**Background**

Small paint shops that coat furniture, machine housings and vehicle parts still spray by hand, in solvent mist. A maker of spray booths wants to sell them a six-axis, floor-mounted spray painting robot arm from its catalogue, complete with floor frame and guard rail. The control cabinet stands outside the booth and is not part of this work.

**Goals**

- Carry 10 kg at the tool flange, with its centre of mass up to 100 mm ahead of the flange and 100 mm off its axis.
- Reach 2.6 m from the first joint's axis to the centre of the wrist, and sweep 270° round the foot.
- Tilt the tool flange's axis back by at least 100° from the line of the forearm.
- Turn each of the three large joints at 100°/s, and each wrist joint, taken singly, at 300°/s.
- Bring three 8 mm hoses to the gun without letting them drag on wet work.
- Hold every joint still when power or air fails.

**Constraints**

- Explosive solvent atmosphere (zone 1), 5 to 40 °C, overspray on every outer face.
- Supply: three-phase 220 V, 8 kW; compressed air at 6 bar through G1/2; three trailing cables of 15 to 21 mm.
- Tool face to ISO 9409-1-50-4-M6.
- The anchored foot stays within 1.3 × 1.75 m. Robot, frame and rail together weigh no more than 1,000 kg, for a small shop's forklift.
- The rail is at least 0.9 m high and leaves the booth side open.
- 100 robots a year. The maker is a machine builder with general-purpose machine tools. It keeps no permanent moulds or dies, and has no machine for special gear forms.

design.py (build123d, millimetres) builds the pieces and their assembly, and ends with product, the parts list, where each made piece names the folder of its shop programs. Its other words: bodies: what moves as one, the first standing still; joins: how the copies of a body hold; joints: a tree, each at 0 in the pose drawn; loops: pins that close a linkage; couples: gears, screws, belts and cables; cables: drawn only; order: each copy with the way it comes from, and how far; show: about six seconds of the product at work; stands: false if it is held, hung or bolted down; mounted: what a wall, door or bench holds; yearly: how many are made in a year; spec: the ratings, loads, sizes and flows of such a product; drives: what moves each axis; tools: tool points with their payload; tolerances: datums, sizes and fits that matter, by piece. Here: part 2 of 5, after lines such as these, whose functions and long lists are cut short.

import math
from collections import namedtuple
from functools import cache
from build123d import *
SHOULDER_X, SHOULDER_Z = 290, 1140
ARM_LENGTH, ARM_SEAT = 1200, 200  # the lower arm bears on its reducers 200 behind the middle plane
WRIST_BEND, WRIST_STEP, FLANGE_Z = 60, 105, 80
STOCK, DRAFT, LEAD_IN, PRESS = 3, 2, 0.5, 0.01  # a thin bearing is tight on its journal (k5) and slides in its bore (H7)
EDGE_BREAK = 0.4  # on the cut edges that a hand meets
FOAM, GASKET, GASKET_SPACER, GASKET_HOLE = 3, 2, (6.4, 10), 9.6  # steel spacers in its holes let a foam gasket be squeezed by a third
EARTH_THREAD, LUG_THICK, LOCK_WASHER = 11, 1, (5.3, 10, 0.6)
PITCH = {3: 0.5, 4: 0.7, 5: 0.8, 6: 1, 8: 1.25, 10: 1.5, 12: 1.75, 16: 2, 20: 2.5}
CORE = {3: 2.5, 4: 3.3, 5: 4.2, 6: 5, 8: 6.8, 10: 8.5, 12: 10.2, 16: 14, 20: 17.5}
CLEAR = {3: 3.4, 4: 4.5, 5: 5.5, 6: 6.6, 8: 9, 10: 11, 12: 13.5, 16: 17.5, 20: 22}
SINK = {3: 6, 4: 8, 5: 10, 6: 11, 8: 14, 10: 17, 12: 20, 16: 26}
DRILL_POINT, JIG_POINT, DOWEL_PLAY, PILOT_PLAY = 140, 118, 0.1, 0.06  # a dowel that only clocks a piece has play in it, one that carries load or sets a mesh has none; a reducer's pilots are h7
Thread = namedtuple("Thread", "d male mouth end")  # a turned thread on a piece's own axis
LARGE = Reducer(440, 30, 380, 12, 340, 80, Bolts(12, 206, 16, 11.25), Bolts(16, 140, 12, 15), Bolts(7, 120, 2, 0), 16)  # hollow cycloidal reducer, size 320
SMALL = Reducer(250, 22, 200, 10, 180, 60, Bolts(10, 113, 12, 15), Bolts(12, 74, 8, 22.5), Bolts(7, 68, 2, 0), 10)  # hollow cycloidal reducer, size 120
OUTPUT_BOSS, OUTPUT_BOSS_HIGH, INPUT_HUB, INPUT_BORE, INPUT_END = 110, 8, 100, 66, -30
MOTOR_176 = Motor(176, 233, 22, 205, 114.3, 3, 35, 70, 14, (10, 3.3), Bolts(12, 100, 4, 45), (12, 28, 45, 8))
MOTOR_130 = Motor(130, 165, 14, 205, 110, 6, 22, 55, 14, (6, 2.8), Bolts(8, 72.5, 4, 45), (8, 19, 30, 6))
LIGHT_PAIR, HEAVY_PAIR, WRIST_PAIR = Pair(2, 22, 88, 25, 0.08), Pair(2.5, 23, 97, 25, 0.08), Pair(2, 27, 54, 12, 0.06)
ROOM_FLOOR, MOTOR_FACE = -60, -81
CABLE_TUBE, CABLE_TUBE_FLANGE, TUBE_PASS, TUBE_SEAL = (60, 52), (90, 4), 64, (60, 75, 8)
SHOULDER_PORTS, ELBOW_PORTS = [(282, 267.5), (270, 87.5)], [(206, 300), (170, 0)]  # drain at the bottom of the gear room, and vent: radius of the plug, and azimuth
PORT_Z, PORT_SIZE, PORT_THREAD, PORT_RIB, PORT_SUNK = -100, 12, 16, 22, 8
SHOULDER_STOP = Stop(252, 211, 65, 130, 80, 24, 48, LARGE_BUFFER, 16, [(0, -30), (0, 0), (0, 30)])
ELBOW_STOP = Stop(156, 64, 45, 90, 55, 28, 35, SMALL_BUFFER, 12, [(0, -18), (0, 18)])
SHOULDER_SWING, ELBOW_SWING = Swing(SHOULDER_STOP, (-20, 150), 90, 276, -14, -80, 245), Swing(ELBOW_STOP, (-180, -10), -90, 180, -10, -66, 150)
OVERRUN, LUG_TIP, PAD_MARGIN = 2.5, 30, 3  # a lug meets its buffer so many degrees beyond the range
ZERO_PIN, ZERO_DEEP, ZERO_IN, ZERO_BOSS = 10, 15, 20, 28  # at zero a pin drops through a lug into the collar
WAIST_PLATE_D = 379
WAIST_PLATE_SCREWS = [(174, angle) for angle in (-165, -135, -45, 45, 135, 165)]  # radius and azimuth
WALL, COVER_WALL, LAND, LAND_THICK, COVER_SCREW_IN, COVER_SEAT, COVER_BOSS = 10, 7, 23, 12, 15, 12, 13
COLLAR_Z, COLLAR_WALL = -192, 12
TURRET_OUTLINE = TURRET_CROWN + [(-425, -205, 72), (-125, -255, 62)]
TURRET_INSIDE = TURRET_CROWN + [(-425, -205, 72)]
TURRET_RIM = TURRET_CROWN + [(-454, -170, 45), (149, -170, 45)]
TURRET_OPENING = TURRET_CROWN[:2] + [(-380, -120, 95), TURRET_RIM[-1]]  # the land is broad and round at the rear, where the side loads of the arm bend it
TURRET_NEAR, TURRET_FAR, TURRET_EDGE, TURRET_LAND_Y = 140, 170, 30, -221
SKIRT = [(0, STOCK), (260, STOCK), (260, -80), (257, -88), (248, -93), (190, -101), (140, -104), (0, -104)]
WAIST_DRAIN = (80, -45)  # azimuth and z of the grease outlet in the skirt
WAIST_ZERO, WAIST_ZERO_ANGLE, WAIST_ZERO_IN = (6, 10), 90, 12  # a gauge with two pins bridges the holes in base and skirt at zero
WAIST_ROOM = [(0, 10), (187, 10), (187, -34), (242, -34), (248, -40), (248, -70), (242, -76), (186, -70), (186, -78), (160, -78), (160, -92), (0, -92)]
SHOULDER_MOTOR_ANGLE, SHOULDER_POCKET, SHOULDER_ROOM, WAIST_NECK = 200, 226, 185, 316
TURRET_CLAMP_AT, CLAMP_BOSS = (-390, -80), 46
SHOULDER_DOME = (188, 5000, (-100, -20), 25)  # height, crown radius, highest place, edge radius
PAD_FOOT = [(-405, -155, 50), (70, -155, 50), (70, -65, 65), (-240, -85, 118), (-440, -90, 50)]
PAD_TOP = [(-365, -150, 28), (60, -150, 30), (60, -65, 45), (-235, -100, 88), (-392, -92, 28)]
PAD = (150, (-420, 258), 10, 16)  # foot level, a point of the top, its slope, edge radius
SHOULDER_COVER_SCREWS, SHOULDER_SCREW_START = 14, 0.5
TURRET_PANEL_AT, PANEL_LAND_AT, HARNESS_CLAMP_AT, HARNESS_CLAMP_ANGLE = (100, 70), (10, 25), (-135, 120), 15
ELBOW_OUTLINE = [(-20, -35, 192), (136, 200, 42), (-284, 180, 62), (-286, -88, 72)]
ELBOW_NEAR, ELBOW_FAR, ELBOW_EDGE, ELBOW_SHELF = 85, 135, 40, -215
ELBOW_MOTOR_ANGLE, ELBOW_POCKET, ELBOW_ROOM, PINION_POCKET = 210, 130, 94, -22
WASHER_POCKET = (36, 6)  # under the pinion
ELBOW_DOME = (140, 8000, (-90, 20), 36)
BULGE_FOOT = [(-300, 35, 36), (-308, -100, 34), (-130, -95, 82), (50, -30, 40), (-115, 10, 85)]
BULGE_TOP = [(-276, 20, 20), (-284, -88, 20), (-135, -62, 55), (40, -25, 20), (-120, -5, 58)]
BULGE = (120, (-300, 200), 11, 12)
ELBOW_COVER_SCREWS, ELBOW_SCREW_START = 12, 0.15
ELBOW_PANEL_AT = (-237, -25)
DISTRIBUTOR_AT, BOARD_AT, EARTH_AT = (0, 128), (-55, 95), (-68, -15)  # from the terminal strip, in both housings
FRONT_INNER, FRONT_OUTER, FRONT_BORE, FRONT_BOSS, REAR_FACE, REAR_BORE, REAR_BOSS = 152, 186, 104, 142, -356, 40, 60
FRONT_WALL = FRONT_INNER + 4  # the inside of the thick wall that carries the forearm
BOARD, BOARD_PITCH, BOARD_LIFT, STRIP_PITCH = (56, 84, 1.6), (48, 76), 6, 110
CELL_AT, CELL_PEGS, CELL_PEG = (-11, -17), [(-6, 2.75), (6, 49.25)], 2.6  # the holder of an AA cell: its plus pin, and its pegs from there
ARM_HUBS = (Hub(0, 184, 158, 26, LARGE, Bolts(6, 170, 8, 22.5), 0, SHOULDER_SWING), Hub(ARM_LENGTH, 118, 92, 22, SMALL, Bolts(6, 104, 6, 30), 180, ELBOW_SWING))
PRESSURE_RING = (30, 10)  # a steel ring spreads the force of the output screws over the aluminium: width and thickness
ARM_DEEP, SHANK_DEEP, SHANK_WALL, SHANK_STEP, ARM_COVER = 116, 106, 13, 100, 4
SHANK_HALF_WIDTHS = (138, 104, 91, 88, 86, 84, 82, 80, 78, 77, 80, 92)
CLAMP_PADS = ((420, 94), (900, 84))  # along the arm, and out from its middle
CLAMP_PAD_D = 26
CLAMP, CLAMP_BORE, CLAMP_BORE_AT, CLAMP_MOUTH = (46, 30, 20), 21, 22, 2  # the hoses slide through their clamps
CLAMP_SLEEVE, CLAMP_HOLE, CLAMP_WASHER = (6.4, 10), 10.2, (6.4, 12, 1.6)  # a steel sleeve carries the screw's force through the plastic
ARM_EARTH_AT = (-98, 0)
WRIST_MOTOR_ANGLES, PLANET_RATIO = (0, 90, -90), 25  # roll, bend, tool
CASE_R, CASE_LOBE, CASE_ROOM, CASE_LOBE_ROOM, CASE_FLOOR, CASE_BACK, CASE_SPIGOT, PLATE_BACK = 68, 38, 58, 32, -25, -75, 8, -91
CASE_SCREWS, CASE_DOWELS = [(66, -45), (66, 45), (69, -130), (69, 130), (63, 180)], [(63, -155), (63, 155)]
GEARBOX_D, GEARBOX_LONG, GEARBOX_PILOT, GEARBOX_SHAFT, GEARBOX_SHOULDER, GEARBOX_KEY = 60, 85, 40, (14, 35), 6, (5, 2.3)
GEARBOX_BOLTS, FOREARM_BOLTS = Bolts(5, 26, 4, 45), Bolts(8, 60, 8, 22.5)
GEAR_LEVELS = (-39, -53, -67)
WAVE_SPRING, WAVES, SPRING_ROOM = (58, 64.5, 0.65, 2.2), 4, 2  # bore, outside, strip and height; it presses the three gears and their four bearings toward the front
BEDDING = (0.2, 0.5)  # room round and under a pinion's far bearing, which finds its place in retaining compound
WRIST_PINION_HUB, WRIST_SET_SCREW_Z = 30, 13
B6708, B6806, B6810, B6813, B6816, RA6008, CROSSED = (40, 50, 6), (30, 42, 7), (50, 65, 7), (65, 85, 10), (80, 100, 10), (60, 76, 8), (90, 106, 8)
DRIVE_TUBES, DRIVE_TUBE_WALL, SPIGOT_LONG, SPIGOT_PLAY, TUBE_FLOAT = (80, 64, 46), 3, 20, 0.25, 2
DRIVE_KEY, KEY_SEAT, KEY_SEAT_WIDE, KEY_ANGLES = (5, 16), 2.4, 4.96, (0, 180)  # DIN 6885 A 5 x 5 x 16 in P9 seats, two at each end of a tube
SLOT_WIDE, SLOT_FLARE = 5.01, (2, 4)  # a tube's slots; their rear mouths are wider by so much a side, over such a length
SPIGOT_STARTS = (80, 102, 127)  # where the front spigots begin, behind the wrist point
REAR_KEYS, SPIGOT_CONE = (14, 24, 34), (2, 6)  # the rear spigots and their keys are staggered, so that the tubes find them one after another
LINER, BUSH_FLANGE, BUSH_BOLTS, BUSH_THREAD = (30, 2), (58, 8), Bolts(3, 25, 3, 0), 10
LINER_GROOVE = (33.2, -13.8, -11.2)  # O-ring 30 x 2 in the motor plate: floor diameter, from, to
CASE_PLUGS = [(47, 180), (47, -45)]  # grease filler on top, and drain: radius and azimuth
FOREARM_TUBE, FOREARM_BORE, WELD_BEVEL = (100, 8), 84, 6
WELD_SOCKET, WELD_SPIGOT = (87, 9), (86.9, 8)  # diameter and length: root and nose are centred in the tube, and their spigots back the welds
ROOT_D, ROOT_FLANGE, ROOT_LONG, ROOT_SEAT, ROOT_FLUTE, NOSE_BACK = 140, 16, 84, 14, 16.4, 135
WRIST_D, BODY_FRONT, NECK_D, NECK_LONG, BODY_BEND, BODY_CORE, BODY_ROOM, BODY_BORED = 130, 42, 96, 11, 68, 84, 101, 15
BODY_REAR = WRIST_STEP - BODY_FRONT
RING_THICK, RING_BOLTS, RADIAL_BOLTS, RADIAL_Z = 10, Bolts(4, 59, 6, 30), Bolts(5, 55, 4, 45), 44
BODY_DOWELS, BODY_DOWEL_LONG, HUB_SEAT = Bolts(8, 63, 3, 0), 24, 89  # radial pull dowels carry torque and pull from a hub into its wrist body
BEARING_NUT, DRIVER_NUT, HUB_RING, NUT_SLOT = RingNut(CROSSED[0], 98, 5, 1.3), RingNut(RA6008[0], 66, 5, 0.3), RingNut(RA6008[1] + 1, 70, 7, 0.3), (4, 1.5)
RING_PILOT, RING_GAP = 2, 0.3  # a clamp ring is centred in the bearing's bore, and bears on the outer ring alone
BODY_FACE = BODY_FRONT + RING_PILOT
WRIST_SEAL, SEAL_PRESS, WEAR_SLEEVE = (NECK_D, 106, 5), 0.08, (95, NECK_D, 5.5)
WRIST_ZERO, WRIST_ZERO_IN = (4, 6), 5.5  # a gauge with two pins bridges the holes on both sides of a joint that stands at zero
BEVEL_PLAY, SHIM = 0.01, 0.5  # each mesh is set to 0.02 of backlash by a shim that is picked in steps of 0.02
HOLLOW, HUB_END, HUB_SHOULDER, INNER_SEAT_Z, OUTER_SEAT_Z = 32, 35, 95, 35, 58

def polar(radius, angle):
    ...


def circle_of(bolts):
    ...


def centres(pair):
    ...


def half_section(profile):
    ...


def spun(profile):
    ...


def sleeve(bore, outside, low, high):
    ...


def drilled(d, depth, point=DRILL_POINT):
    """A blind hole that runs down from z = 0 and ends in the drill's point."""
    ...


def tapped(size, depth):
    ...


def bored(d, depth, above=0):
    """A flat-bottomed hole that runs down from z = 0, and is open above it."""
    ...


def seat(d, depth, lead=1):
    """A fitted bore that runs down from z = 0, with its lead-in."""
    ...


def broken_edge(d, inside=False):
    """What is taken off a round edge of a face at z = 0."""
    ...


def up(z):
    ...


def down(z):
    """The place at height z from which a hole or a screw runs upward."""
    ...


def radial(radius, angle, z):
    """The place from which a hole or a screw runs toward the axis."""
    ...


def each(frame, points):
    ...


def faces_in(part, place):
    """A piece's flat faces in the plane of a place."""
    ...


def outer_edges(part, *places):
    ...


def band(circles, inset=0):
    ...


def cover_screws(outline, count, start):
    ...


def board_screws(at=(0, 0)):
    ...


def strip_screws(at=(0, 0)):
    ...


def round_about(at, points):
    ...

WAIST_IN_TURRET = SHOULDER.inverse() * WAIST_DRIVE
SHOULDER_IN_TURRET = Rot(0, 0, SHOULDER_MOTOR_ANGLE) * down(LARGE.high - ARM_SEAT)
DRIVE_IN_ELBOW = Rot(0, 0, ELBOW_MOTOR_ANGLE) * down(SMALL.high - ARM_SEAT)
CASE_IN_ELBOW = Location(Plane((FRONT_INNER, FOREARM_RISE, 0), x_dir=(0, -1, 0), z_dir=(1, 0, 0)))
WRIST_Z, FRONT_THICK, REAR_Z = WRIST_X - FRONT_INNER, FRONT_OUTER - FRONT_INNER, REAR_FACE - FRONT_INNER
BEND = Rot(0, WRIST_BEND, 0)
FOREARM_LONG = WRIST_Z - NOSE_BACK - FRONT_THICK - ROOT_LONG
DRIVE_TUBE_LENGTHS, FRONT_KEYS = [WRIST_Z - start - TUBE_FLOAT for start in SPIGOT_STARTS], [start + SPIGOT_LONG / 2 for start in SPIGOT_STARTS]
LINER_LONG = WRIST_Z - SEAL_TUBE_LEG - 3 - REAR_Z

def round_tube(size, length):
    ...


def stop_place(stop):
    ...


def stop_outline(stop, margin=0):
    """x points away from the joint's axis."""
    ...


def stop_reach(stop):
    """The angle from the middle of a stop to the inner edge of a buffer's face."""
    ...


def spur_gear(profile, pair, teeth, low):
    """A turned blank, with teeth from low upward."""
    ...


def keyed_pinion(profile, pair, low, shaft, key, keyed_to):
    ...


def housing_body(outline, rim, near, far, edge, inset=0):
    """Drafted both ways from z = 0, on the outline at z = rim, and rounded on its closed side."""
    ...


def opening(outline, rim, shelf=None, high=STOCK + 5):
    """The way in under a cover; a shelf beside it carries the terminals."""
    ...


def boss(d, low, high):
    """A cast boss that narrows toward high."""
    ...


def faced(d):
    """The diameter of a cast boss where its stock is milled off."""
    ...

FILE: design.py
def reducer_pocket(reducer, pocket, room):
    """The cast hollow for a reducer and its gears."""
    top = reducer.high + 10
    return spun([(0, ROOM_FLOOR), (room, ROOM_FLOOR, 4), (room + 2.5, STOCK), (pocket, STOCK), (pocket + 3, top), (0, top)])


def drive_cuts(reducer, pocket, motor, pair, pilot_deep, thread):
    """What is milled round a main drive: the reducer's face, pilot and threads, and the seats of motor and seal."""
    back, axis = down(MOTOR_FACE), down(MOTOR_FACE) * Pos(centres(pair), 0)
    bores = [bored(2 * pocket - 2, 0, 9), seat(reducer.pilot, reducer.spigot + 2), back * seat(*TUBE_SEAL[1:]), back * bored(TUBE_PASS, 30), axis * seat(motor.pilot, pilot_deep)]
    lands = [back * bored(SEAL_LAND, 0, STOCK + 1), axis * bored(motor.corner + 12, 0, STOCK + 1)]
    holes = [place * tapped(reducer.case_bolts.size, thread) for place in each(Location(), circle_of(reducer.case_bolts))]
    return lands + bores + holes + [place * tapped(motor.bolts.size, MOTOR_THREAD[motor.bolts.size]) for place in each(axis, circle_of(motor.bolts))]


def port_ways(ports, room):
    """The mouth of each grease port, and the length of its drilling."""
    return [(radial(radius, angle, PORT_Z), radius - room) for radius, angle in ports]


def port_cuts(ports, room):
    return [mouth * cut for mouth, length in port_ways(ports, room) for cut in (bored(PORT_SIZE, PORT_THREAD, PORT_SUNK), bored(CORE[PORT_SIZE], length))]


def port_ribs(ports, room, far):
    """They stand on a housing's closed side, between the gear room and the outer wall."""
    with BuildPart() as ribs:
        for mouth, length in port_ways(ports, room):
            with BuildSketch(mouth):
                SlotCenterPoint(((far + PORT_Z) / 2, 0), (0, 0), PORT_RIB)
            extrude(amount=-length)
    return ribs.part


TURRET_COVER_HOLES, ELBOW_COVER_HOLES = cover_screws(TURRET_RIM, SHOULDER_COVER_SCREWS, SHOULDER_SCREW_START), cover_screws(ELBOW_OUTLINE, ELBOW_COVER_SCREWS, ELBOW_SCREW_START)
TURRET_WALL = up(LARGE.high - ARM_SEAT - MOTOR_FACE)  # the shoulder motor stands on it, and the electrics beside it
TURRET_PANEL, ELBOW_PANEL = TURRET_WALL * Pos(*TURRET_PANEL_AT) * Rot(0, 0, 180), Pos(*ELBOW_PANEL_AT, ELBOW_NEAR)
PANEL_HOLES = ((5, [*strip_screws(), *strip_screws(DISTRIBUTOR_AT), EARTH_AT]), (3, board_screws(BOARD_AT)))
SKIRT_ZERO, SKIRT_DRAIN = radial(SKIRT[1][0], WAIST_ZERO_ANGLE, -WAIST_ZERO_IN), radial(SKIRT[1][0], *WAIST_DRAIN)
SHOULDER_CUP, SHOULDER_LOBE, ELBOW_CUP, ELBOW_LOBE = 2 * (SHOULDER_ROOM + 13), MOTOR_176.corner + 6, 2 * (ELBOW_ROOM + 8), MOTOR_130.corner + 10
LARGE_THREAD, SMALL_THREAD, STOP_THREAD, MOTOR_THREAD, CLAMP_THREAD, COVER_THREAD = 24, 20, 28, {8: 20, 12: 22}, 12, 16
SEAL_LAND, SHOULDER_PILOT_DEEP, ELBOW_PILOT_DEEP, WAIST_PILOT_DEEP = 84, 24, PINION_POCKET - MOTOR_FACE, 40


def lug_angles(swing):
    """From the lower arm's shank to the faces of its two lugs."""
    stop, free = swing.stop, stop_reach(swing.stop) + OVERRUN
    return stop.azimuth - free - swing.ends[1], stop.azimuth + free - 360 - swing.ends[0]


def zero_place(swing, shank):
    return Rot(0, 0, shank + lug_angles(swing)[1]) * Pos(swing.pin, ZERO_IN)


def collar_pads(swing, wall):
    """The cast pad of a stop and the boss for the zeroing pin, which rise from a wall to the collar."""
    top = COLLAR_Z - STOCK
    foot = stop_outline(swing.stop, PAD_MARGIN + (wall - top) * math.tan(math.radians(DRAFT)))
    with BuildPart() as pad:
        extrude(stop_place(swing.stop) * up(wall) * foot, wall - top, dir=(0, 0, -1), taper=DRAFT)
    return [pad.part, zero_place(swing, swing.zero) * boss(ZERO_BOSS, wall + 10, top)]


def motor_face(cup, lobe, pair, low, high):
    """The outline of the wall that a motor stands on."""
    with BuildPart() as wall:
        with BuildSketch(Plane.XY.offset(low)):
            Circle(cup / 2)
            with Locations((centres(pair), 0)):
                Circle(lobe / 2)
        extrude(amount=high - low)
    return wall.part


@cache
def turret_skin():
    with BuildPart() as skin:
        add(housing_body(TURRET_OUTLINE, TURRET_NEAR, TURRET_NEAR + STOCK, TURRET_FAR, TURRET_EDGE))
        add(WAIST_IN_TURRET * spun(SKIRT))
        add(boss(2 * (SHOULDER_POCKET + COLLAR_WALL), 30 - TURRET_FAR, COLLAR_Z - STOCK))
        add([*collar_pads(SHOULDER_SWING, 5 - TURRET_FAR), Pos(*TURRET_CLAMP_AT) * boss(CLAMP_BOSS, 0, COLLAR_Z - STOCK)])
        add(SHOULDER_IN_TURRET * reducer_pocket(LARGE, SHOULDER_POCKET, SHOULDER_ROOM), mode=Mode.SUBTRACT)
    return skin.part


@cache
def turret_room():
    with BuildPart() as room:
        add(housing_body(TURRET_INSIDE, TURRET_NEAR, TURRET_NEAR - LAND_THICK, TURRET_FAR, TURRET_EDGE, WALL))
        add(WAIST_IN_TURRET * spun(SKIRT), mode=Mode.SUBTRACT)
        add(opening(TURRET_OPENING, TURRET_NEAR))
        add(port_ribs(SHOULDER_PORTS, SHOULDER_ROOM, TURRET_FAR), mode=Mode.SUBTRACT)
        with Locations(SHOULDER_IN_TURRET):
            add(spun([(0, -50), (SHOULDER_CUP / 2, -50), (SHOULDER_CUP / 2, -40), (222, -34), (SHOULDER_POCKET + COLLAR_WALL, -10), (SHOULDER_POCKET + COLLAR_WALL + 1, 70), (0, 70)]), mode=Mode.SUBTRACT)
            add(motor_face(SHOULDER_CUP, SHOULDER_LOBE, HEAVY_PAIR, MOTOR_FACE - STOCK, -50), mode=Mode.SUBTRACT)
        with Locations(WAIST_IN_TURRET):
            add(spun(WAIST_ROOM))
            add(spun(sleeve(0, WAIST_NECK, -120, -80)) & Solid.make_box(400, 2 * (TURRET_NEAR - LAND_THICK) - 2, 200, Plane((-200, LAND_THICK + 1 - TURRET_NEAR, -200))))
            add(spun(sleeve(0, WAIST_PLATE_D - 10, -120, -72)) & Solid.make_box(200, MOTOR_130.square + 10, 200, Plane((0, -MOTOR_130.square / 2 - 5, -200))))
    return room.part


STOP_WALL, LAND_BREAK_Y = WALL - TURRET_FAR - COLLAR_Z, TURRET_LAND_Y + 10  # the land's edge is broken as far as the cutter clears the skirt


def collar_rims(housing):
    """The outline of a collar with its pads, and the mouth of the reducer's pocket."""
    collar = max(faces_in(housing, up(COLLAR_Z)), key=lambda face: face.area)
    return collar.outer_wire(), max(collar.inner_wires(), key=lambda wire: wire.length)


def broken_land():
    with BuildPart() as chip:
        extrude(up(TURRET_NEAR - 2 * EDGE_BREAK) * band(TURRET_OUTLINE, -STOCK), 3 * EDGE_BREAK, dir=(0, 0, 1))
        extrude(up(TURRET_NEAR - 2 * EDGE_BREAK) * band(TURRET_OUTLINE, -EDGE_BREAK), 3 * EDGE_BREAK, dir=(0, 0, 1), taper=45, mode=Mode.SUBTRACT)
        split(bisect_by=Plane((0, LAND_BREAK_Y, 0), z_dir=(0, 1, 0)))
    return chip.part


def make_turret():
    with BuildPart() as turret:
        add(turret_skin())
        add(turret_room(), mode=Mode.SUBTRACT)
        add(port_cuts(SHOULDER_PORTS, SHOULDER_ROOM), mode=Mode.SUBTRACT)
        with Locations((-SHOULDER_X / 2, TURRET_LAND_Y, TURRET_NEAR)):
            Box(1000, 600, 10, align=(Align.CENTER, Align.MIN, Align.MIN), mode=Mode.SUBTRACT)
        add(down(COLLAR_Z) * bored(2 * (SHOULDER_POCKET + COLLAR_WALL + 1), 0, 9), mode=Mode.SUBTRACT)
        extrude(stop_place(SHOULDER_STOP) * up(COLLAR_Z) * stop_outline(SHOULDER_STOP, PAD_MARGIN + 1), 9, dir=(0, 0, -1), mode=Mode.SUBTRACT)
        with Locations(*each(stop_place(SHOULDER_STOP) * down(COLLAR_Z), SHOULDER_STOP.holes)):
            add(bored(SHOULDER_STOP.screw, STOP_WALL), mode=Mode.SUBTRACT)
        with Locations(zero_place(SHOULDER_SWING, SHOULDER_SWING.zero) * down(COLLAR_Z)):
            add([bored(ZERO_BOSS + 2, 0, 9), drilled(ZERO_PIN, ZERO_DEEP)], mode=Mode.SUBTRACT)
        with Locations(Pos(*TURRET_CLAMP_AT) * down(COLLAR_Z)):
            add([bored(CLAMP_BOSS + 2, 0, 9), tapped(6, CLAMP_THREAD), broken_edge(faced(CLAMP_BOSS))], mode=Mode.SUBTRACT)
        outline, mouth = collar_rims(turret)
        chamfer(outline.edges(), EDGE_BREAK)
        add([broken_land(), down(COLLAR_Z) * broken_edge(2 * mouth.edges()[0].radius, inside=True)], mode=Mode.SUBTRACT)
        with Locations(*each(up(TURRET_NEAR), TURRET_COVER_HOLES)):
            add(bored(6, LAND_THICK), mode=Mode.SUBTRACT)  # M6
        with Locations(TURRET_WALL):
            add([Pos(*PANEL_LAND_AT) * bored(SHOULDER_CUP + 2, 0, STOCK + 1), Pos(*HARNESS_CLAMP_AT) * tapped(6, CLAMP_THREAD)], mode=Mode.SUBTRACT)
        for size, points in PANEL_HOLES:
            with Locations(*each(TURRET_PANEL, points)):
                add(tapped(size, EARTH_THREAD), mode=Mode.SUBTRACT)
        with Locations(SHOULDER_IN_TURRET):
            add(drive_cuts(LARGE, SHOULDER_POCKET, MOTOR_176, HEAVY_PAIR, SHOULDER_PILOT_DEEP, LARGE_THREAD), mode=Mode.SUBTRACT)
        with Locations(WAIST_IN_TURRET):
            add([bored(530, 0, 9), seat(LARGE.pilot, WAIST_PILOT_DEEP), bored(WAIST_PLATE_D, -MOTOR_FACE), broken_edge(2 * SKIRT[1][0])], mode=Mode.SUBTRACT)
            add([SKIRT_ZERO * drilled(*WAIST_ZERO), SKIRT_DRAIN * bored(8, 14)], mode=Mode.SUBTRACT)  # M8
        with Locations(*each(WAIST_IN_TURRET, circle_of(LARGE.case_bolts))):
            add(tapped(LARGE.case_bolts.size, LARGE_THREAD), mode=Mode.SUBTRACT)
        with Locations(*each(WAIST_IN_TURRET * up(MOTOR_FACE), [polar(*p) for p in WAIST_PLATE_SCREWS])):
            add(bored(8, 25), mode=Mode.SUBTRACT)  # M8
    return turret.part


@cache
def elbow_skin():
    with BuildPart() as skin:
        add(housing_body(ELBOW_OUTLINE, ELBOW_NEAR, ELBOW_NEAR + STOCK, ELBOW_FAR, ELBOW_EDGE))
        add(boss(2 * (ELBOW_POCKET + COLLAR_WALL), 15 - ELBOW_FAR, COLLAR_Z - STOCK))
        add(collar_pads(ELBOW_SWING, 5 - ELBOW_FAR))
        with Locations(CASE_IN_ELBOW):
            add([spun(sleeve(0, FRONT_BOSS, 15, FRONT_THICK + STOCK)), spun(sleeve(0, REAR_BOSS, REAR_Z - STOCK, REAR_Z + 15))])
        add(DRIVE_IN_ELBOW * reducer_pocket(SMALL, ELBOW_POCKET, ELBOW_ROOM), mode=Mode.SUBTRACT)
    return skin.part


@cache
def elbow_room():
    lobe = Pos(centres(LIGHT_PAIR), 0)
    with BuildPart() as room:
        add(housing_body(ELBOW_OUTLINE, ELBOW_NEAR, ELBOW_NEAR - LAND_THICK, ELBOW_FAR, ELBOW_EDGE, WALL))
        split(bisect_by=Plane.YZ.offset(FRONT_WALL), keep=Keep.BOTTOM)
        add(opening(ELBOW_OUTLINE, ELBOW_NEAR, ELBOW_SHELF))
        add(port_ribs(ELBOW_PORTS, ELBOW_ROOM, ELBOW_FAR), mode=Mode.SUBTRACT)
        with Locations(DRIVE_IN_ELBOW):
            add(spun([(0, -60), (ELBOW_CUP / 2, -60), (ELBOW_CUP / 2, -ELBOW_RING), (122, -ELBOW_RING), (123, 0), (0, 0)]), mode=Mode.SUBTRACT)
            add(motor_face(ELBOW_CUP, ELBOW_LOBE, LIGHT_PAIR, MOTOR_FACE - STOCK, -54), mode=Mode.SUBTRACT)
            add(lobe * spun(sleeve(0, MOTOR_130.pilot + 22, -60, 0)), mode=Mode.SUBTRACT)
            add(lobe * spun(sleeve(0, MOTOR_130.pilot - 2 * STOCK, MOTOR_FACE - 9, PINION_POCKET - STOCK)))
        with Locations(CASE_IN_ELBOW):
            add([spun(sleeve(0, 2 * CASE_R, -STOCK, 32)), spun(sleeve(0, REAR_BOSS - 4, REAR_Z, REAR_Z + 22))], mode=Mode.SUBTRACT)
            add(spun(sleeve(0, FRONT_BORE - 2 * STOCK, -9, FRONT_THICK + 9)))
    return room.part


HOLDING_HOLES, ELBOW_RING = circle_of(SMALL.case_bolts)[2:9:3], 27  # three of the reducer's threads are drilled right through their ring
ELBOW_COVER_CORE = COVER_THREAD + 3 * PITCH[6]  # the cover's front holes end in the thick wall


def make_elbow_housing():
    with BuildPart() as housing:
        add(elbow_skin())
        add(elbow_room(), mode=Mode.SUBTRACT)
        add(port_cuts(ELBOW_PORTS, ELBOW_ROOM), mode=Mode.SUBTRACT)
        add([up(ELBOW_NEAR) * bored(1000, 0, 9), down(COLLAR_Z) * bored(1000, 0, 9)], mode=Mode.SUBTRACT)
        with Locations(*each(up(ELBOW_NEAR), ELBOW_COVER_HOLES)):
            add([bored(6, COVER_THREAD), drilled(CORE[6], ELBOW_COVER_CORE, JIG_POINT)], mode=Mode.SUBTRACT)
        for size, points in PANEL_HOLES:
            with Locations(*each(ELBOW_PANEL, points)):
                add(bored(size, LAND_THICK), mode=Mode.SUBTRACT)
        with Locations(*each(stop_place(ELBOW_STOP) * down(COLLAR_Z), ELBOW_STOP.holes)):
            add(tapped(ELBOW_STOP.screw, STOP_THREAD), mode=Mode.SUBTRACT)
        add(zero_place(ELBOW_SWING, ELBOW_SWING.zero) * down(COLLAR_Z) * drilled(ZERO_PIN, ZERO_DEEP), mode=Mode.SUBTRACT)
        with Locations(DRIVE_IN_ELBOW):
            add(drive_cuts(SMALL, ELBOW_POCKET, MOTOR_130, LIGHT_PAIR, ELBOW_PILOT_DEEP, SMALL_THREAD), mode=Mode.SUBTRACT)
            add(Pos(centres(LIGHT_PAIR), 0) * down(PINION_POCKET) * bored(*WASHER_POCKET), mode=Mode.SUBTRACT)
        with Locations(*each(DRIVE_IN_ELBOW, HOLDING_HOLES)):
            add(bored(CORE[SMALL.case_bolts.size], ELBOW_RING), mode=Mode.SUBTRACT)
        with Locations(CASE_IN_ELBOW):
            add([up(FRONT_THICK) * bored(300, 0, 9), up(FRONT_THICK) * seat(FRONT_BORE, FRONT_THICK + 5), down(0) * bored(2 * CASE_R + 2, 0, 6)], mode=Mode.SUBTRACT)
            add([down(REAR_Z) * bored(REAR_BOSS + 2, 0, 9), down(REAR_Z) * seat(REAR_BORE, 25)], mode=Mode.SUBTRACT)
        chamfer([edge for rim in collar_rims(housing) for edge in rim.edges()] + outer_edges(housing, up(ELBOW_NEAR), CASE_IN_ELBOW * up(FRONT_THICK), CASE_IN_ELBOW * up(REAR_Z)), EDGE_BREAK)
        with Locations(*each(CASE_IN_ELBOW * down(REAR_Z), circle_of(BUSH_BOLTS))):
            add(tapped(BUSH_BOLTS.size, BUSH_THREAD), mode=Mode.SUBTRACT)
        with Locations(*each(CASE_IN_ELBOW * up(FRONT_THICK), circle_of(FOREARM_BOLTS))):
            add(bored(CLEAR[FOREARM_BOLTS.size], FRONT_THICK + 1), mode=Mode.SUBTRACT)
    return housing.part


def dome(outline, rim, shape, inset):
    high, crown, summit, edge = shape
    below = STOCK + (2 if inset else 0)
    with BuildPart() as body:
        extrude(Plane.XY.offset(rim - below) * band(outline, inset - below * math.tan(math.radians(DRAFT))), high - rim + 10, dir=(0, 0, 1), taper=DRAFT)
        with Locations((*summit, high - crown)):
            Sphere(crown - inset, rotation=(90, 0, 0), mode=Mode.INTERSECT)
        fillet(body.faces().filter_by(GeomType.SPHERE)[0].edges(), edge - inset)
    return body.part


def wedge(foot, top, shape, inset):
    """A raised pad that is highest at the rear and sinks into its cover toward the front."""
    level, (x, z), slope, edge = shape
    with BuildPart() as body:
        loft([Plane.XY.offset(level - inset / 2) * band(foot, inset * 1.1), Pos(x, 0, z - inset) * Rot(0, slope, 0) * Pos(-x, 0, 0) * band(top, inset)], ruled=True)
        fillet(max(body.faces().filter_by(GeomType.PLANE), key=lambda face: face.center().Z).edges(), edge - inset)
    return body.part


SHOULDER_COVER = (TURRET_RIM, TURRET_NEAR + GASKET, SHOULDER_DOME, (PAD_FOOT, PAD_TOP, PAD), TURRET_COVER_HOLES)
ELBOW_COVER = (ELBOW_OUTLINE, ELBOW_NEAR + GASKET, ELBOW_DOME, (BULGE_FOOT, BULGE_TOP, BULGE), ELBOW_COVER_HOLES)


def cover_casting(outline, rim, shape, pad, screws):
    with BuildPart() as room:
        add(dome(outline, rim, shape, COVER_WALL))
        add(wedge(*pad, COVER_WALL))
        with Locations(*screws):
            add(boss(2 * COVER_BOSS, rim + 70, rim - 9), mode=Mode.SUBTRACT)
    with BuildPart() as casting:
        add(dome(outline, rim, shape, 0))
        add(wedge(*pad, 0))
        add(room.part, mode=Mode.SUBTRACT)
    return casting.part


def cover(outline, rim, shape, pad, screws):
    with BuildPart() as shell:
        add(cover_casting(outline, rim, shape, pad, screws))
        split(bisect_by=Plane.XY.offset(rim))
        with Locations(*each(up(rim + COVER_SEAT), screws)):
            add([bored(CLEAR[6], COVER_SEAT), bored(SINK[6], 0, 90)], mode=Mode.SUBTRACT)
    return shell.part


def make_shoulder_cover():
    return cover(*SHOULDER_COVER)


def make_elbow_cover():
    return cover(*ELBOW_COVER)


def cover_gasket(outline, screws):
    with BuildPart() as gasket:
        with BuildSketch():
            add(band(outline))
            add(band(outline, LAND), mode=Mode.SUBTRACT)
            with Locations(*screws):
                Circle(GASKET_HOLE / 2, mode=Mode.SUBTRACT)
        extrude(amount=FOAM)
    return gasket.part


def make_shoulder_gasket():
    return cover_gasket(TURRET_RIM, TURRET_COVER_HOLES)


def make_elbow_gasket():
    return cover_gasket(ELBOW_OUTLINE, ELBOW_COVER_HOLES)


def make_junction_board():
    with BuildPart() as board:
        with BuildSketch():
            Rectangle(BOARD[0], BOARD[1])
            with Locations(*board_screws()):
                Circle(3.2 / 2, mode=Mode.SUBTRACT)
            with Locations(*round_about(CELL_AT, CELL_PEGS)):
                Circle(CELL_PEG / 2, mode=Mode.SUBTRACT)
        extrude(amount=BOARD[2])
    return board.part


# ================================================================ lower arm
def shank_section(x, half, near, far, fullness=4.5):
    """A full oval across the arm, which leans in both ways from the parting."""
    edges, middle = [], -ARM_DEEP / 2
    for high in (near - middle, far - middle):
        lean, points = abs(high) * math.tan(math.radians(DRAFT)), []
        for angle in (0, 4, 14, 32, 58, 78, 90, 102, 122, 148, 166, 176, 180):
            across, rise = polar(1, angle)
            rise = abs(round(rise, 9)) ** (2 / fullness)
            points.append((x, (half - lean * rise) * math.copysign(abs(round(across, 9)) ** (2 / fullness), across), middle + high * rise))
        edges.append(Edge.make_spline(points, [Vector(0, -lean, way * high).normalized() for way in (1, -1)]))
    return Wire(edges)


def striker_lugs(hub):
    """Each lug has a radial face for its buffer; one leans on the shank, the other on the hub."""
    swing, middle, lugs = hub.swing, -ARM_DEEP / 2, []
    ahead, behind = lug_angles(swing)
    x, y = polar(swing.tip, ahead)
    for turn, points in ((0, [(0, 0), (x + LUG_TIP + y, 0), (x + LUG_TIP, y), (x, y)]), (behind, [(0, 0), (swing.tip, 0), (swing.tip - 3, LUG_TIP), polar(hub.radius - 8, 45)])):
        with BuildPart() as lug:
            with BuildSketch(Pos(hub.x, 0, middle) * Rot(0, 0, hub.shank + turn)) as plan:
                Polygon(*points, align=None)
                fillet(plan.vertices(), 5)
            extrude(plan.sketch, swing.near - middle, dir=(0, 0, 1), taper=DRAFT)
            extrude(plan.sketch, middle - swing.far, dir=(0, 0, -1), taper=DRAFT)
        lugs.append(lug.part)
    return lugs


@cache
def arm_skin():
    step, lean = (ARM_DEEP - SHANK_DEEP) / 2, (ARM_DEEP / 2 + STOCK) * math.tan(math.radians(DRAFT))
    with BuildPart() as skin:
        add(Solid.make_loft([shank_section(SHANK_STEP * (k + 1), half, -step, step - ARM_DEEP) for k, half in enumerate(SHANK_HALF_WIDTHS)]))
        for hub in ARM_HUBS:
            far = -ARM_DEEP - STOCK
            add(Pos(hub.x, 0) * spun([(0, STOCK), (hub.radius - lean, STOCK), (hub.radius, -ARM_DEEP / 2), (hub.radius - lean, far), (0, far)]))
            add(striker_lugs(hub))
        for x, out in CLAMP_PADS:
            add(Pos(x, 0, -ARM_DEEP / 2) * Rot(-90, 0, 0) * boss(CLAMP_PAD_D, out - 20, out + STOCK))
    return skin.part


@cache
def arm_room():
    step = (ARM_DEEP - SHANK_DEEP) / 2 + SHANK_WALL
    nears = [-30, -26] + [-step] * (len(SHANK_HALF_WIDTHS) - 5) + [-22, -27, -27]
    halves = [80, 78] + [half - SHANK_WALL for half in SHANK_HALF_WIDTHS[2:-2]] + [60, 55]
    with BuildPart() as room:
        add(Solid.make_loft([shank_section(SHANK_STEP * (k + 1), half, near, step - ARM_DEEP, 3.5) for k, (half, near) in enumerate(zip(halves, nears))]))
        for hub in ARM_HUBS:
            bore, floor, far = OUTPUT_BOSS / 2 - STOCK, -hub.floor - STOCK, -ARM_DEEP - 9
            add(Pos(hub.x, 0) * spun([(0, 9), (bore, 9), (bore, floor), (hub.opening, floor, 3), (hub.opening, far), (0, far)]))
    return room.part


FILLER_THREAD, FILLER_BORE = 13, 6


def filler_ways(hub):
    """Opposite the shank two drillings meet, from the hub's rim and from its face: the mouth and the length of each."""
    rim, at, azimuth = Pos(hub.x, 0) * radial(hub.radius - 2, hub.shank + 180, -hub.floor / 2), hub.reducer.grease.radius, hub.shank + 180
    return (rim, hub.radius - at), (Pos(hub.x, 0) * Pos(*polar(at, azimuth)), hub.floor / 2)


def hub_face(hub):
    """The diameter of a hub's two milled faces."""
    return 2 * hub.radius - ARM_DEEP * math.tan(math.radians(DRAFT))

def make_lower_arm():
    with BuildPart() as arm:
        add(arm_skin())
        add(arm_room(), mode=Mode.SUBTRACT)
        for hub in ARM_HUBS:
            at, bolts = Pos(hub.x, 0), hub.reducer.output_bolts
            add([at * bored(400, 0, 9), at * down(-ARM_DEEP) * bored(400, 0, 9), at * seat(OUTPUT_BOSS, hub.floor + 9)], mode=Mode.SUBTRACT)
            add([at * down(-hub.floor) * bored(2 * hub.opening - 3, 0, 9), at * zero_place(hub.swing, hub.shank) * bored(ZERO_PIN, ARM_DEEP)], mode=Mode.SUBTRACT)
            with Locations(at, at * down(-ARM_DEEP)):
                add(broken_edge(hub_face(hub)), mode=Mode.SUBTRACT)
            with Locations(*each(at, circle_of(bolts))):
                add(bored(CLEAR[bolts.size], hub.floor), mode=Mode.SUBTRACT)
            (rim, inward), (face, downward) = filler_ways(hub)
            add([rim * bored(8, FILLER_THREAD, STOCK), rim * drilled(CORE[8], inward), face * drilled(FILLER_BORE, downward)], mode=Mode.SUBTRACT)  # M8
            with Locations(*each(at * down(-ARM_DEEP), circle_of(hub.cover_bolts))):
                add(tapped(6, COVER_THREAD), mode=Mode.SUBTRACT)
        for x, out in CLAMP_PADS:
            with Locations(Pos(x, out, -ARM_DEEP / 2) * Rot(-90, 0, 0)):
                add([bored(40, 0, 9), broken_edge(faced(CLAMP_PAD_D)), tapped(6, CLAMP_THREAD)], mode=Mode.SUBTRACT)
        add(Pos(*ARM_EARTH_AT) * down(-ARM_HUBS[0].floor) * tapped(5, EARTH_THREAD), mode=Mode.SUBTRACT)
    return arm.part


def pressure_ring(bolts):
    with BuildPart() as ring:
        with BuildSketch():
            Circle(bolts.radius + PRESSURE_RING[0] / 2)
            Circle(bolts.radius - PRESSURE_RING[0] / 2, mode=Mode.SUBTRACT)
            with Locations(*circle_of(bolts)):
                Circle(CLEAR[bolts.size] / 2, mode=Mode.SUBTRACT)
            with Locations((bolts.radius, 0)):
                Circle(6 / 2, mode=Mode.SUBTRACT)  # M6 for the harness clamp
        extrude(amount=PRESSURE_RING[1])
    return ring.part


def make_large_pressure_ring():
    return pressure_ring(LARGE.output_bolts)


def make_small_pressure_ring():
    return pressure_ring(SMALL.output_bolts)


def hub_disc(hub, thick, holes, bore=0):
    with BuildPart() as disc:
        with BuildSketch():
            Circle(hub.radius - 3)
            if bore:
                Circle(bore, mode=Mode.SUBTRACT)
            with Locations(*circle_of(hub.cover_bolts)):
                Circle(holes / 2, mode=Mode.SUBTRACT)
        extrude(amount=thick)
    return disc.part


def make_large_arm_cover():
    with BuildPart() as disc:
        add(hub_disc(ARM_HUBS[0], ARM_COVER, CLEAR[6]))
        chamfer(outer_edges(disc, up(ARM_COVER)), EDGE_BREAK)
    return disc.part


def make_small_arm_cover():
    return hub_disc(ARM_HUBS[1], ARM_COVER, CLEAR[6])


def make_large_arm_gasket():
    return hub_disc(ARM_HUBS[0], FOAM, GASKET_HOLE, ARM_HUBS[0].opening)


def make_small_arm_gasket():
    return hub_disc(ARM_HUBS[1], FOAM, GASKET_HOLE, ARM_HUBS[1].opening)


CLAMP_SCREW_X = 8


def make_hose_clamp():
    """Stands on its y = 0 side; the hoses run along z."""
    with BuildPart() as clamp:
        with Locations((-CLAMP_SCREW_X, 0)):
            Box(*CLAMP, align=(Align.MIN, Align.MIN, Align.CENTER))
        with Locations(*[Pos(CLAMP_BORE_AT, CLAMP[1] / 2) * side for side in (up(CLAMP[2] / 2), down(-CLAMP[2] / 2))]):
            add(seat(CLAMP_BORE, CLAMP[2], CLAMP_MOUTH), mode=Mode.SUBTRACT)
        add(Rot(-90, 0, 0) * bored(CLAMP_HOLE, 0, CLAMP[1]), mode=Mode.SUBTRACT)
    return clamp.part


# ================================================================ wrist drive
WRIST_MOTOR_AT = [polar(centres(WRIST_PAIR), angle) for angle in WRIST_MOTOR_ANGLES]
PINION_BEARING_AT = WRIST_MOTOR_AT[:2]  # the roll and bend pinions reach far from their gearboxes, so their ends run in the case
PINION_JOURNAL, PINION_SEAT = (B6806[0] - 0.01) / 2, (B6806[1] + BEDDING[0], B6806[2] + BEDDING[1])  # g5: the pinions draw out of these bearings with the motor plate
CASE_BORE, CASE_CROTCH, PLATE_SINK, CASE_THREAD, CASE_SCREW_THREAD, DOWEL, DOWEL_DEEP = B6816[1] - 6, 12, 7.5, 19, 16, 5, 10


def on_shaft(bearing):
    """The radius of a journal that a bearing is pressed onto."""
    return (bearing[0] + PRESS) / 2


def in_bore(bearing):
    """The radius of a bore that a bearing slides into."""
    return bearing[1] / 2


def case_outline():
    with BuildSketch() as outline:
        for at in WRIST_MOTOR_AT:
            add(band([(0, 0, CASE_R), (*at, CASE_LOBE)]))
        fillet([v for v in outline.vertices() if v.X > CASE_LOBE and abs(v.X - abs(v.Y)) < 0.01], CASE_CROTCH)
    return outline.face()


def case_room():
    with BuildSketch() as room:
        Circle(CASE_ROOM)
        with Locations(*WRIST_MOTOR_AT):
            Circle(CASE_LOBE_ROOM)
    return room.face()


def make_gear_case():
    with BuildPart() as case:
        extrude(case_outline(), -CASE_BACK, dir=(0, 0, -1))
        revolve(half_section([(0, 0), (FRONT_BORE / 2 - 0.03, 0), (FRONT_BORE / 2 - 0.03, CASE_SPIGOT, 1), (0, CASE_SPIGOT)]), Axis.Z)
        extrude(up(CASE_BACK) * case_room(), CASE_FLOOR - CASE_BACK, dir=(0, 0, 1), mode=Mode.SUBTRACT)
        add([down(CASE_FLOOR) * seat(2 * in_bore(B6816), B6816[2]), down(CASE_FLOOR) * bored(CASE_BORE, 40)], mode=Mode.SUBTRACT)
        with Locations(*[Pos(*at) * down(CASE_FLOOR) for at in PINION_BEARING_AT]):
            add([seat(*PINION_SEAT), bored(B6806[1] - 4, PINION_SEAT[1] + 1)], mode=Mode.SUBTRACT)
        with Locations(*circle_of(FOREARM_BOLTS)):
            add(tapped(FOREARM_BOLTS.size, CASE_THREAD), mode=Mode.SUBTRACT)
        with Locations(*each(down(CASE_BACK), [polar(*p) for p in CASE_SCREWS])):
            add(tapped(5, CASE_SCREW_THREAD), mode=Mode.SUBTRACT)
        with Locations(*each(down(CASE_BACK), [polar(*p) for p in CASE_DOWELS])):
            add(drilled(DOWEL, DOWEL_DEEP), mode=Mode.SUBTRACT)
    return case.part


def make_wrist_motor_plate():
    thick = CASE_BACK - PLATE_BACK
    with BuildPart() as plate:
        extrude(case_outline(), thick, dir=(0, 0, -1))
        add([seat(2 * in_bore(B6810), B6810[2] + SPRING_ROOM, LEAD_IN), down(-thick) * seat(LINER[0] + 0.2, thick)], mode=Mode.SUBTRACT)
        revolve(half_section(sleeve(LINER[0], *LINER_GROOVE)), Axis.Z, mode=Mode.SUBTRACT)
        with Locations(*[polar(*p) for p in CASE_PLUGS]):
            Hole(8 / 2)  # M8
        with Locations(*WRIST_MOTOR_AT):
            Hole(GEARBOX_PILOT / 2)
            with Locations(*circle_of(GEARBOX_BOLTS)):
                CounterBoreHole(CLEAR[5] / 2, SINK[5] / 2, PLATE_SINK)
        with Locations(*[polar(*p) for p in CASE_SCREWS]):
            Hole(CLEAR[5] / 2)
        with Locations(*[polar(*p) for p in CASE_DOWELS]):
            Hole(DOWEL / 2)
    return plate.part


def wrist_pinion_level(k):
    return GEAR_LEVELS[k] - PLATE_BACK - GEARBOX_SHOULDER


WRIST_KEYED = GEARBOX_SHAFT[1] - GEARBOX_SHOULDER + 1


def wrist_pinion_profile(k):
    tip, hub, bore, low = WRIST_PAIR.module * (WRIST_PAIR.pinion / 2 + 1), WRIST_PINION_HUB / 2, GEARBOX_SHAFT[0] / 2, wrist_pinion_level(k)
    high, shoulder, collar = low + WRIST_PAIR.wide, CASE_FLOOR - PLATE_BACK - GEARBOX_SHOULDER, B6806[0] / 2 + 1.5
    end = shoulder + B6806[2]
    journal = [(collar, high), (collar, shoulder), (PINION_JOURNAL, shoulder), (PINION_JOURNAL, end, LEAD_IN), (10.5, end, LEAD_IN), (10.5, WRIST_KEYED), (bore, WRIST_KEYED)]
    return [(bore, 0, LEAD_IN), (hub, 0, LEAD_IN), (hub, low), (tip, low), (tip, high), *(journal if k < len(PINION_BEARING_AT) else [(bore, high, LEAD_IN)])]


def wrist_pinion(k):
    with BuildPart() as pinion:
        add(keyed_pinion(wrist_pinion_profile(k), WRIST_PAIR, wrist_pinion_level(k), GEARBOX_SHAFT[0], GEARBOX_KEY, WRIST_KEYED))
        add(radial(0, 90, WRIST_SET_SCREW_Z) * bored(4, 0, WRIST_PINION_HUB), mode=Mode.SUBTRACT)  # M4
    return pinion.part


def make_roll_pinion():
    return wrist_pinion(0)


def make_bend_pinion():
    return wrist_pinion(1)


def make_tool_pinion():
    return wrist_pinion(2)


def spigot_radius(k):
    return DRIVE_TUBES[k] / 2 - DRIVE_TUBE_WALL - SPIGOT_PLAY / 2


TUBE_GEAR_BORES = (67, 51, HOLLOW)


def tube_gear_profile(k):
    """Each gear runs in a bearing in the part before it, and holds the bearing of the next."""
    tip, bore, back = WRIST_PAIR.module * (WRIST_PAIR.wheel / 2 + 1), TUBE_GEAR_BORES[k] / 2, GEAR_LEVELS[k]
    front, own, next_one = back + WRIST_PAIR.wide, (B6816, B6813, B6810)[k], (B6813, B6810, None)[k]
    journal, shoulder = on_shaft(own), front + 2
    collar, cone = own[0] / 2 + 2, REAR_KEYS[k] + SPIGOT_LONG / 2
    outside = [(tip, back), (tip, front), (collar, front), (collar, shoulder), (journal, shoulder), (journal, shoulder + own[2]), (own[0] / 2 - 0.25, shoulder + own[2] + 1),
               (own[0] / 2 - 0.25, 0), (spigot_radius(k), 0), (spigot_radius(k), cone), (spigot_radius(k) - SPIGOT_CONE[0], cone + SPIGOT_CONE[1]), (bore, cone + SPIGOT_CONE[1], 0.3)]
    if next_one:
        floor, ring, relief = back + next_one[2], in_bore(next_one), next_one[1] / 2 - 2
        return outside + [(bore, floor + 1), (relief, floor + 1), (relief, floor), (ring, floor), (ring, back, LEAD_IN)]
    tail = CASE_BACK - own[2]
    return outside + [(bore, tail, LEAD_IN), (journal, tail, LEAD_IN), (journal, CASE_BACK), (collar, CASE_BACK), (collar, back)]


def key_places(k, middle):
    """The floors of the key seats in a spigot."""
    return [radial(spigot_radius(k) - KEY_SEAT, angle, middle) for angle in KEY_ANGLES]


@cache
def make_drive_key(wide=DRIVE_KEY[0]):
    with BuildPart() as key:
        with BuildSketch():
            SlotCenterToCenter(DRIVE_KEY[1] - DRIVE_KEY[0], wide)
        extrude(amount=DRIVE_KEY[0])
    return key.part


def key_seats(k, middle):
    return [place * make_drive_key(KEY_SEAT_WIDE) for place in key_places(k, middle)]


def tube_gear(k):
    with BuildPart() as gear:
        add(spur_gear(tube_gear_profile(k), WRIST_PAIR, WRIST_PAIR.wheel, GEAR_LEVELS[k]))
        add(key_seats(k, REAR_KEYS[k]), mode=Mode.SUBTRACT)
    return gear.part


def make_roll_gear():
    return tube_gear(0)


def make_bend_gear():
    return tube_gear(1)


def make_tool_gear():
    return tube_gear(2)


def slot_ends(k):
    """How far the round ends of a tube's slots lie from its rear and from its front."""
    straight = (DRIVE_KEY[1] - DRIVE_KEY[0]) / 2
    return REAR_KEYS[k] + straight + TUBE_FLOAT, SPIGOT_LONG / 2 + straight + TUBE_FLOAT


def drive_tube(k):
    """Keyed and bonded to its spigot in the wrist; at the rear it floats on two keys, as the forearm warms."""
    length, (rear, front) = DRIVE_TUBE_LENGTHS[k], slot_ends(k)
    with BuildPart() as tube:
        add(round_tube((DRIVE_TUBES[k], DRIVE_TUBE_WALL), length))
        with BuildSketch(Plane.YZ):
            SlotCenterToCenter(2 * rear, SLOT_WIDE, rotation=90)
            Polygon((SLOT_WIDE / 2 + SLOT_FLARE[0], 0), (SLOT_WIDE / 2, SLOT_FLARE[1]), (-SLOT_WIDE / 2, SLOT_FLARE[1]), (-SLOT_WIDE / 2 - SLOT_FLARE[0], 0), align=None)
            with Locations((0, length)):
                SlotCenterToCenter(2 * front, SLOT_WIDE, rotation=90)
        extrude(amount=DRIVE_TUBES[k], both=True, mode=Mode.SUBTRACT)
    return tube.part


def make_roll_tube():
    return drive_tube(0)


def make_bend_tube():
    return drive_tube(1)


def make_tool_tube():
    return drive_tube(2)


def make_hose_liner():
    bore = LINER[0] / 2 - LINER[1]
    return turned([(bore, 0), (LINER[0] / 2, 0, 1), (LINER[0] / 2, LINER_LONG, 1), (bore, LINER_LONG)])


BUSH_PROFILE = [(11, BUSH_FLANGE[1], 3), (BUSH_FLANGE[0] / 2, BUSH_FLANGE[1], 1), (BUSH_FLANGE[0] / 2, 0), (REAR_BORE / 2 - 0.04, 0), (REAR_BORE / 2 - 0.04, -22, 1),
                (LINER[0] / 2 + 0.1, -22, 1), (LINER[0] / 2 + 0.1, 0), (11, 0)]


def turned(profile):
    with BuildPart() as piece:
        revolve(half_section(profile), Axis.Z)
    return piece.part


def make_hose_bush():
    with BuildPart() as bush:
        revolve(half_section(BUSH_PROFILE), Axis.Z)
        with Locations(*circle_of(BUSH_BOLTS)):
            Hole(CLEAR[BUSH_BOLTS.size] / 2)
    return bush.part


# ================================================================ forearm
ROOT_PILOT, NOSE_LONG, RING_THREAD = (FRONT_BORE - 0.06, 10), NOSE_BACK - BODY_REAR, 10


def weld_end(z, way):
    """From the outside to the bore: the bevel, the land on which the tube stands, and the spigot."""
    r, tip = FOREARM_TUBE[0] / 2, z + way * WELD_SPIGOT[1]
    return [(r, z - way * WELD_BEVEL), (WELD_SOCKET[0] / 2 + 1, z), (WELD_SPIGOT[0] / 2, z), (WELD_SPIGOT[0] / 2, tip, LEAD_IN), (FOREARM_BORE / 2, tip)]


def root_profile(side=0, face=0):
    """side and face: the stock that is left until the forearm is welded."""
    bore, pilot, end = FOREARM_BORE / 2 + 3, ROOT_PILOT[0] / 2 + side, -ROOT_PILOT[1] - face
    return [(bore, end, LEAD_IN), (pilot, end, 1), (pilot, -face), (ROOT_D / 2, -face, LEAD_IN), (ROOT_D / 2, ROOT_FLANGE), *weld_end(ROOT_LONG, 1), (FOREARM_BORE / 2, ROOT_LONG - 20), (bore, ROOT_LONG - 30)]


def nose_profile(side=0, face=0):
    bore, end, floor = CROSSED[1] / 2 - side, RING_PILOT + face, face - CROSSED[2]
    return [(bore, end, LEAD_IN), (WRIST_D / 2, end, LEAD_IN), (WRIST_D / 2, -22), *weld_end(-NOSE_LONG, -1), (FOREARM_BORE / 2, -58), (BODY_ROOM / 2, -28), (BODY_ROOM / 2, floor), (bore, floor)]


NOSE_ZERO = radial(WRIST_D / 2, 180, RING_PILOT - WRIST_ZERO_IN)


def make_forearm_root():
    with BuildPart() as root:
        revolve(half_section(root_profile()), Axis.Z)
        with BuildSketch(Plane.XY.offset(ROOT_SEAT)):
            with PolarLocations(FOREARM_BOLTS.radius + ROOT_FLUTE / 2, FOREARM_BOLTS.count, FOREARM_BOLTS.start):
                SlotCenterToCenter(ROOT_FLUTE, ROOT_FLUTE)
        extrude(amount=ROOT_LONG, mode=Mode.SUBTRACT)
        with Locations(*each(up(ROOT_SEAT), circle_of(FOREARM_BOLTS))):
            add(bored(CLEAR[8], ROOT_SEAT), mode=Mode.SUBTRACT)
    return root.part


FOREARM_ENDS = (down(0), up(FOREARM_LONG))


def make_forearm_tube():
    with BuildPart() as tube:
        add(round_tube(FOREARM_TUBE, FOREARM_LONG))
        with Locations(*FOREARM_ENDS):
            add(drilled(*WELD_SOCKET, JIG_POINT), mode=Mode.SUBTRACT)
    return tube.part


def make_forearm_nose():
    with BuildPart() as nose:
        revolve(half_section(nose_profile()), Axis.Z)
        with Locations(*each(up(RING_PILOT), circle_of(RING_BOLTS))):
            add(tapped(RING_BOLTS.size, RING_THREAD), mode=Mode.SUBTRACT)
        add(NOSE_ZERO * drilled(*WRIST_ZERO), mode=Mode.SUBTRACT)
    return nose.part


# ================================================================ wrist
def bend_line(radius, before, after):
    """The middle line of a wrist body: up the z axis, round the bend, and out along the next axis."""
    with BuildLine(Plane.XZ) as line:
        FilletPolyline((0, -before), (0, 0), polar(after, 90 - WRIST_BEND), radius=radius)
    return line.wire()


def elbow_pipe(outside, bore, radius, before, after):
    with BuildPart() as pipe:
        with BuildSketch(Plane.XY.offset(-before)):
            Circle(outside / 2)
            if bore:
                Circle(bore / 2, mode=Mode.SUBTRACT)
        sweep(path=bend_line(radius, before, after))
    return pipe.part


NECK_END = BODY_REAR - BEARING_NUT.high  # the neck stands on the bearing's nut, and so locks it


def wrist_body_skin():
    with BuildPart() as skin:
        add(elbow_pipe(WRIST_D, 0, BODY_BEND, BODY_REAR - NECK_LONG + STOCK, BODY_FACE + STOCK))
        add(spun(sleeve(0, NECK_D + 2 * STOCK, -NECK_END - STOCK, NECK_LONG - BODY_REAR)))
    return skin.part


BODY_NECK, BODY_SEAT = WEAR_SLEEVE[0] + 0.04, RING_PILOT + CROSSED[2] + SHIM
BODY_ZEROS = [radial(WRIST_D / 2, 180, NECK_LONG - BODY_REAR + WRIST_ZERO_IN), BEND * radial(WRIST_D / 2, 180, BODY_FACE - WRIST_ZERO_IN)]
BODY_MIDDLE = Rot(0, WRIST_BEND / 2, 0) * Pos(BODY_BEND / math.cos(math.radians(WRIST_BEND / 2)) - BODY_BEND, 0)
BODY_PLUGS = [BODY_MIDDLE * radial(WRIST_D / 2, angle, 0) for angle in (90, -90)]  # grease goes in at one and comes out at the other


def make_wrist_body():
    front, rear, neck = BEND * up(BODY_FACE), down(-NECK_END), NECK_LONG - BEARING_NUT.high
    with BuildPart() as body:
        add(wrist_body_skin())
        add(elbow_pipe(BODY_CORE, 0, BODY_BEND, BODY_REAR + 9, BODY_FACE + 9), mode=Mode.SUBTRACT)
        with Locations(rear):
            add(spun([(0, 0), (BODY_NECK / 2, 0, LEAD_IN), (BODY_NECK / 2, -neck), (WRIST_D / 2 + 1, -neck), (WRIST_D / 2 + 1, 9), (0, 9)]), mode=Mode.SUBTRACT)
            add(seat(HUB_SEAT, NECK_END - BODY_BORED, LEAD_IN), mode=Mode.SUBTRACT)
        with Locations(front):
            add([bored(WRIST_D + 2, 0, 9), seat(CROSSED[1], BODY_SEAT, LEAD_IN), bored(BODY_ROOM, BODY_FACE - BODY_BORED)], mode=Mode.SUBTRACT)
        with Locations(*BODY_ZEROS):
            add(bored(*WRIST_ZERO, 1), mode=Mode.SUBTRACT)
        with Locations(*BODY_PLUGS):
            add(bored(8, (WRIST_D - BODY_CORE) / 2 + 1, 1), mode=Mode.SUBTRACT)  # M8
        with Locations(*each(front, circle_of(RING_BOLTS))):
            add(tapped(RING_BOLTS.size, RING_THREAD), mode=Mode.SUBTRACT)
        with Locations(*radial_screws(RADIAL_BOLTS.radius, -RADIAL_Z)):
            add([bored(CLEAR[5], 14), bored(SINK[5], 0, 14)], mode=Mode.SUBTRACT)
        with Locations(*radial_screws(BODY_DOWELS.radius, -RADIAL_Z, BODY_DOWELS)):
            add(bored(BODY_DOWELS.size, BODY_DOWEL_LONG, STOCK), mode=Mode.SUBTRACT)
    return body.part


def radial_screws(radius, z, bolts=RADIAL_BOLTS):
    return [radial(radius, bolts.start + 360 * k / bolts.count, z) for k in range(bolts.count)]


def nut_thread(nut):
    return Thread(nut.thread, nut.other < nut.thread, nut.high, 0)


def nut_profile(nut):
    """Bears with z = 0 on its bearing."""
    start = 0.7 if nut_thread(nut).male else 0.2
    return [(nut.thread / 2, 0, start), (nut.other / 2, 0, nut.edge), (nut.other / 2, nut.high, 0.3), (nut.thread / 2, nut.high, start)]


def ring_nut(nut):
    with BuildPart() as ring:
        revolve(half_section(nut_profile(nut)), Axis.Z)
        with BuildSketch(Plane.XY.offset(nut.high)):
            for turn in (0, 90):
                Rectangle(2 * nut.thread, NUT_SLOT[0], rotation=turn)
        extrude(amount=-NUT_SLOT[1], mode=Mode.SUBTRACT)
    return ring.part


def make_bearing_nut():
    return ring_nut(BEARING_NUT)


def make_driver_nut():
    return ring_nut(DRIVER_NUT)


def make_hub_ring():
    return ring_nut(HUB_RING)


RING_SEAT, RING_SPIGOT, RING_BACK, SEAL_FLOOR = 5.6, CROSSED[1] / 2 - 0.06, RING_PILOT + RING_GAP, RING_THICK - WRIST_SEAL[2]
RING_PROFILE = [(BODY_ROOM / 2, 0), (RING_SPIGOT, 0, 0.3), (RING_SPIGOT, RING_BACK), (WRIST_D / 2, RING_BACK, LEAD_IN), (WRIST_D / 2, RING_THICK, 1), (WRIST_SEAL[1] / 2, RING_THICK, LEAD_IN),
                (WRIST_SEAL[1] / 2, SEAL_FLOOR), (BODY_ROOM / 2, SEAL_FLOOR)]


def make_clamp_ring():
    with BuildPart() as ring:
        revolve(half_section(RING_PROFILE), Axis.Z)
        with Locations(*each(up(RING_THICK), circle_of(RING_BOLTS))):
            CounterBoreHole(CLEAR[4] / 2, SINK[4] / 2, RING_THICK - RING_SEAT)
    return ring.part


def front_spigot(k, bore):
    end = SPIGOT_STARTS[k] + SPIGOT_LONG
    return [(spigot_radius(k), SPIGOT_STARTS[k]), (spigot_radius(k), end, 1), (bore / 2, end, LEAD_IN)]


JOURNAL, HUB_BACK, OUTER_FLOOR, INNER_FLOOR = on_shaft(CROSSED), BODY_REAR + CROSSED[2], OUTER_SEAT_Z + RA6008[2], INNER_SEAT_Z + B6810[2]
HUB_NOSE, HUB_MOUTH = HUB_SEAT / 2 - 0.015, HUB_RING.thread / 2 + 0.25  # a hub slides into its wrist body
SNAP, SNAP_WIDE = 1.5, 1.6  # snap rings, and their grooves
HUB_THREAD, HUB_RING_THREAD = Thread(BEARING_NUT.thread, True, NECK_END, BODY_REAR), Thread(HUB_RING.thread, False, OUTER_SEAT_Z - HUB_RING.high - 1, OUTER_SEAT_Z)
BEVEL_THREAD, DRIVER_THREAD = Thread(BEARING_NUT.thread, True, WRIST_STEP - NECK_END, BODY_FRONT), Thread(DRIVER_NUT.thread, True, OUTER_FLOOR + DRIVER_NUT.high + 1, OUTER_FLOOR)
BEND_JOURNAL, TAIL_JOURNAL = (RA6008[0] - 0.01) / 2, (B6708[0] - 0.01) / 2  # g5: these rings slide on; a nut clamps the first, and a shim takes the play from under the second's snap ring
BEND_SHANK, BEND_COLLAR = DRIVER_NUT.thread - 1, RA6008[0] + 4
TAIL_END = SPIGOT_STARTS[1] + SPIGOT_LONG  # the tool driver's second bearing lies in the bend driver's tail
TAIL_FLOOR, TAIL_SHANK, TAIL_BORE = TAIL_END - B6708[2], 43, 47
TAIL_GROOVE = (B6708[0] / 2 - 0.75, TAIL_END + SHIM + SNAP - SNAP_WIDE, TAIL_END + SHIM + SNAP)
LINER_SEAL_GROOVE, GLIDE_RING = (37.5 / 2, 38, 41.2), (LINER[0], 33, 3)  # rotary rod seal 30, groove to ISO 7425-2
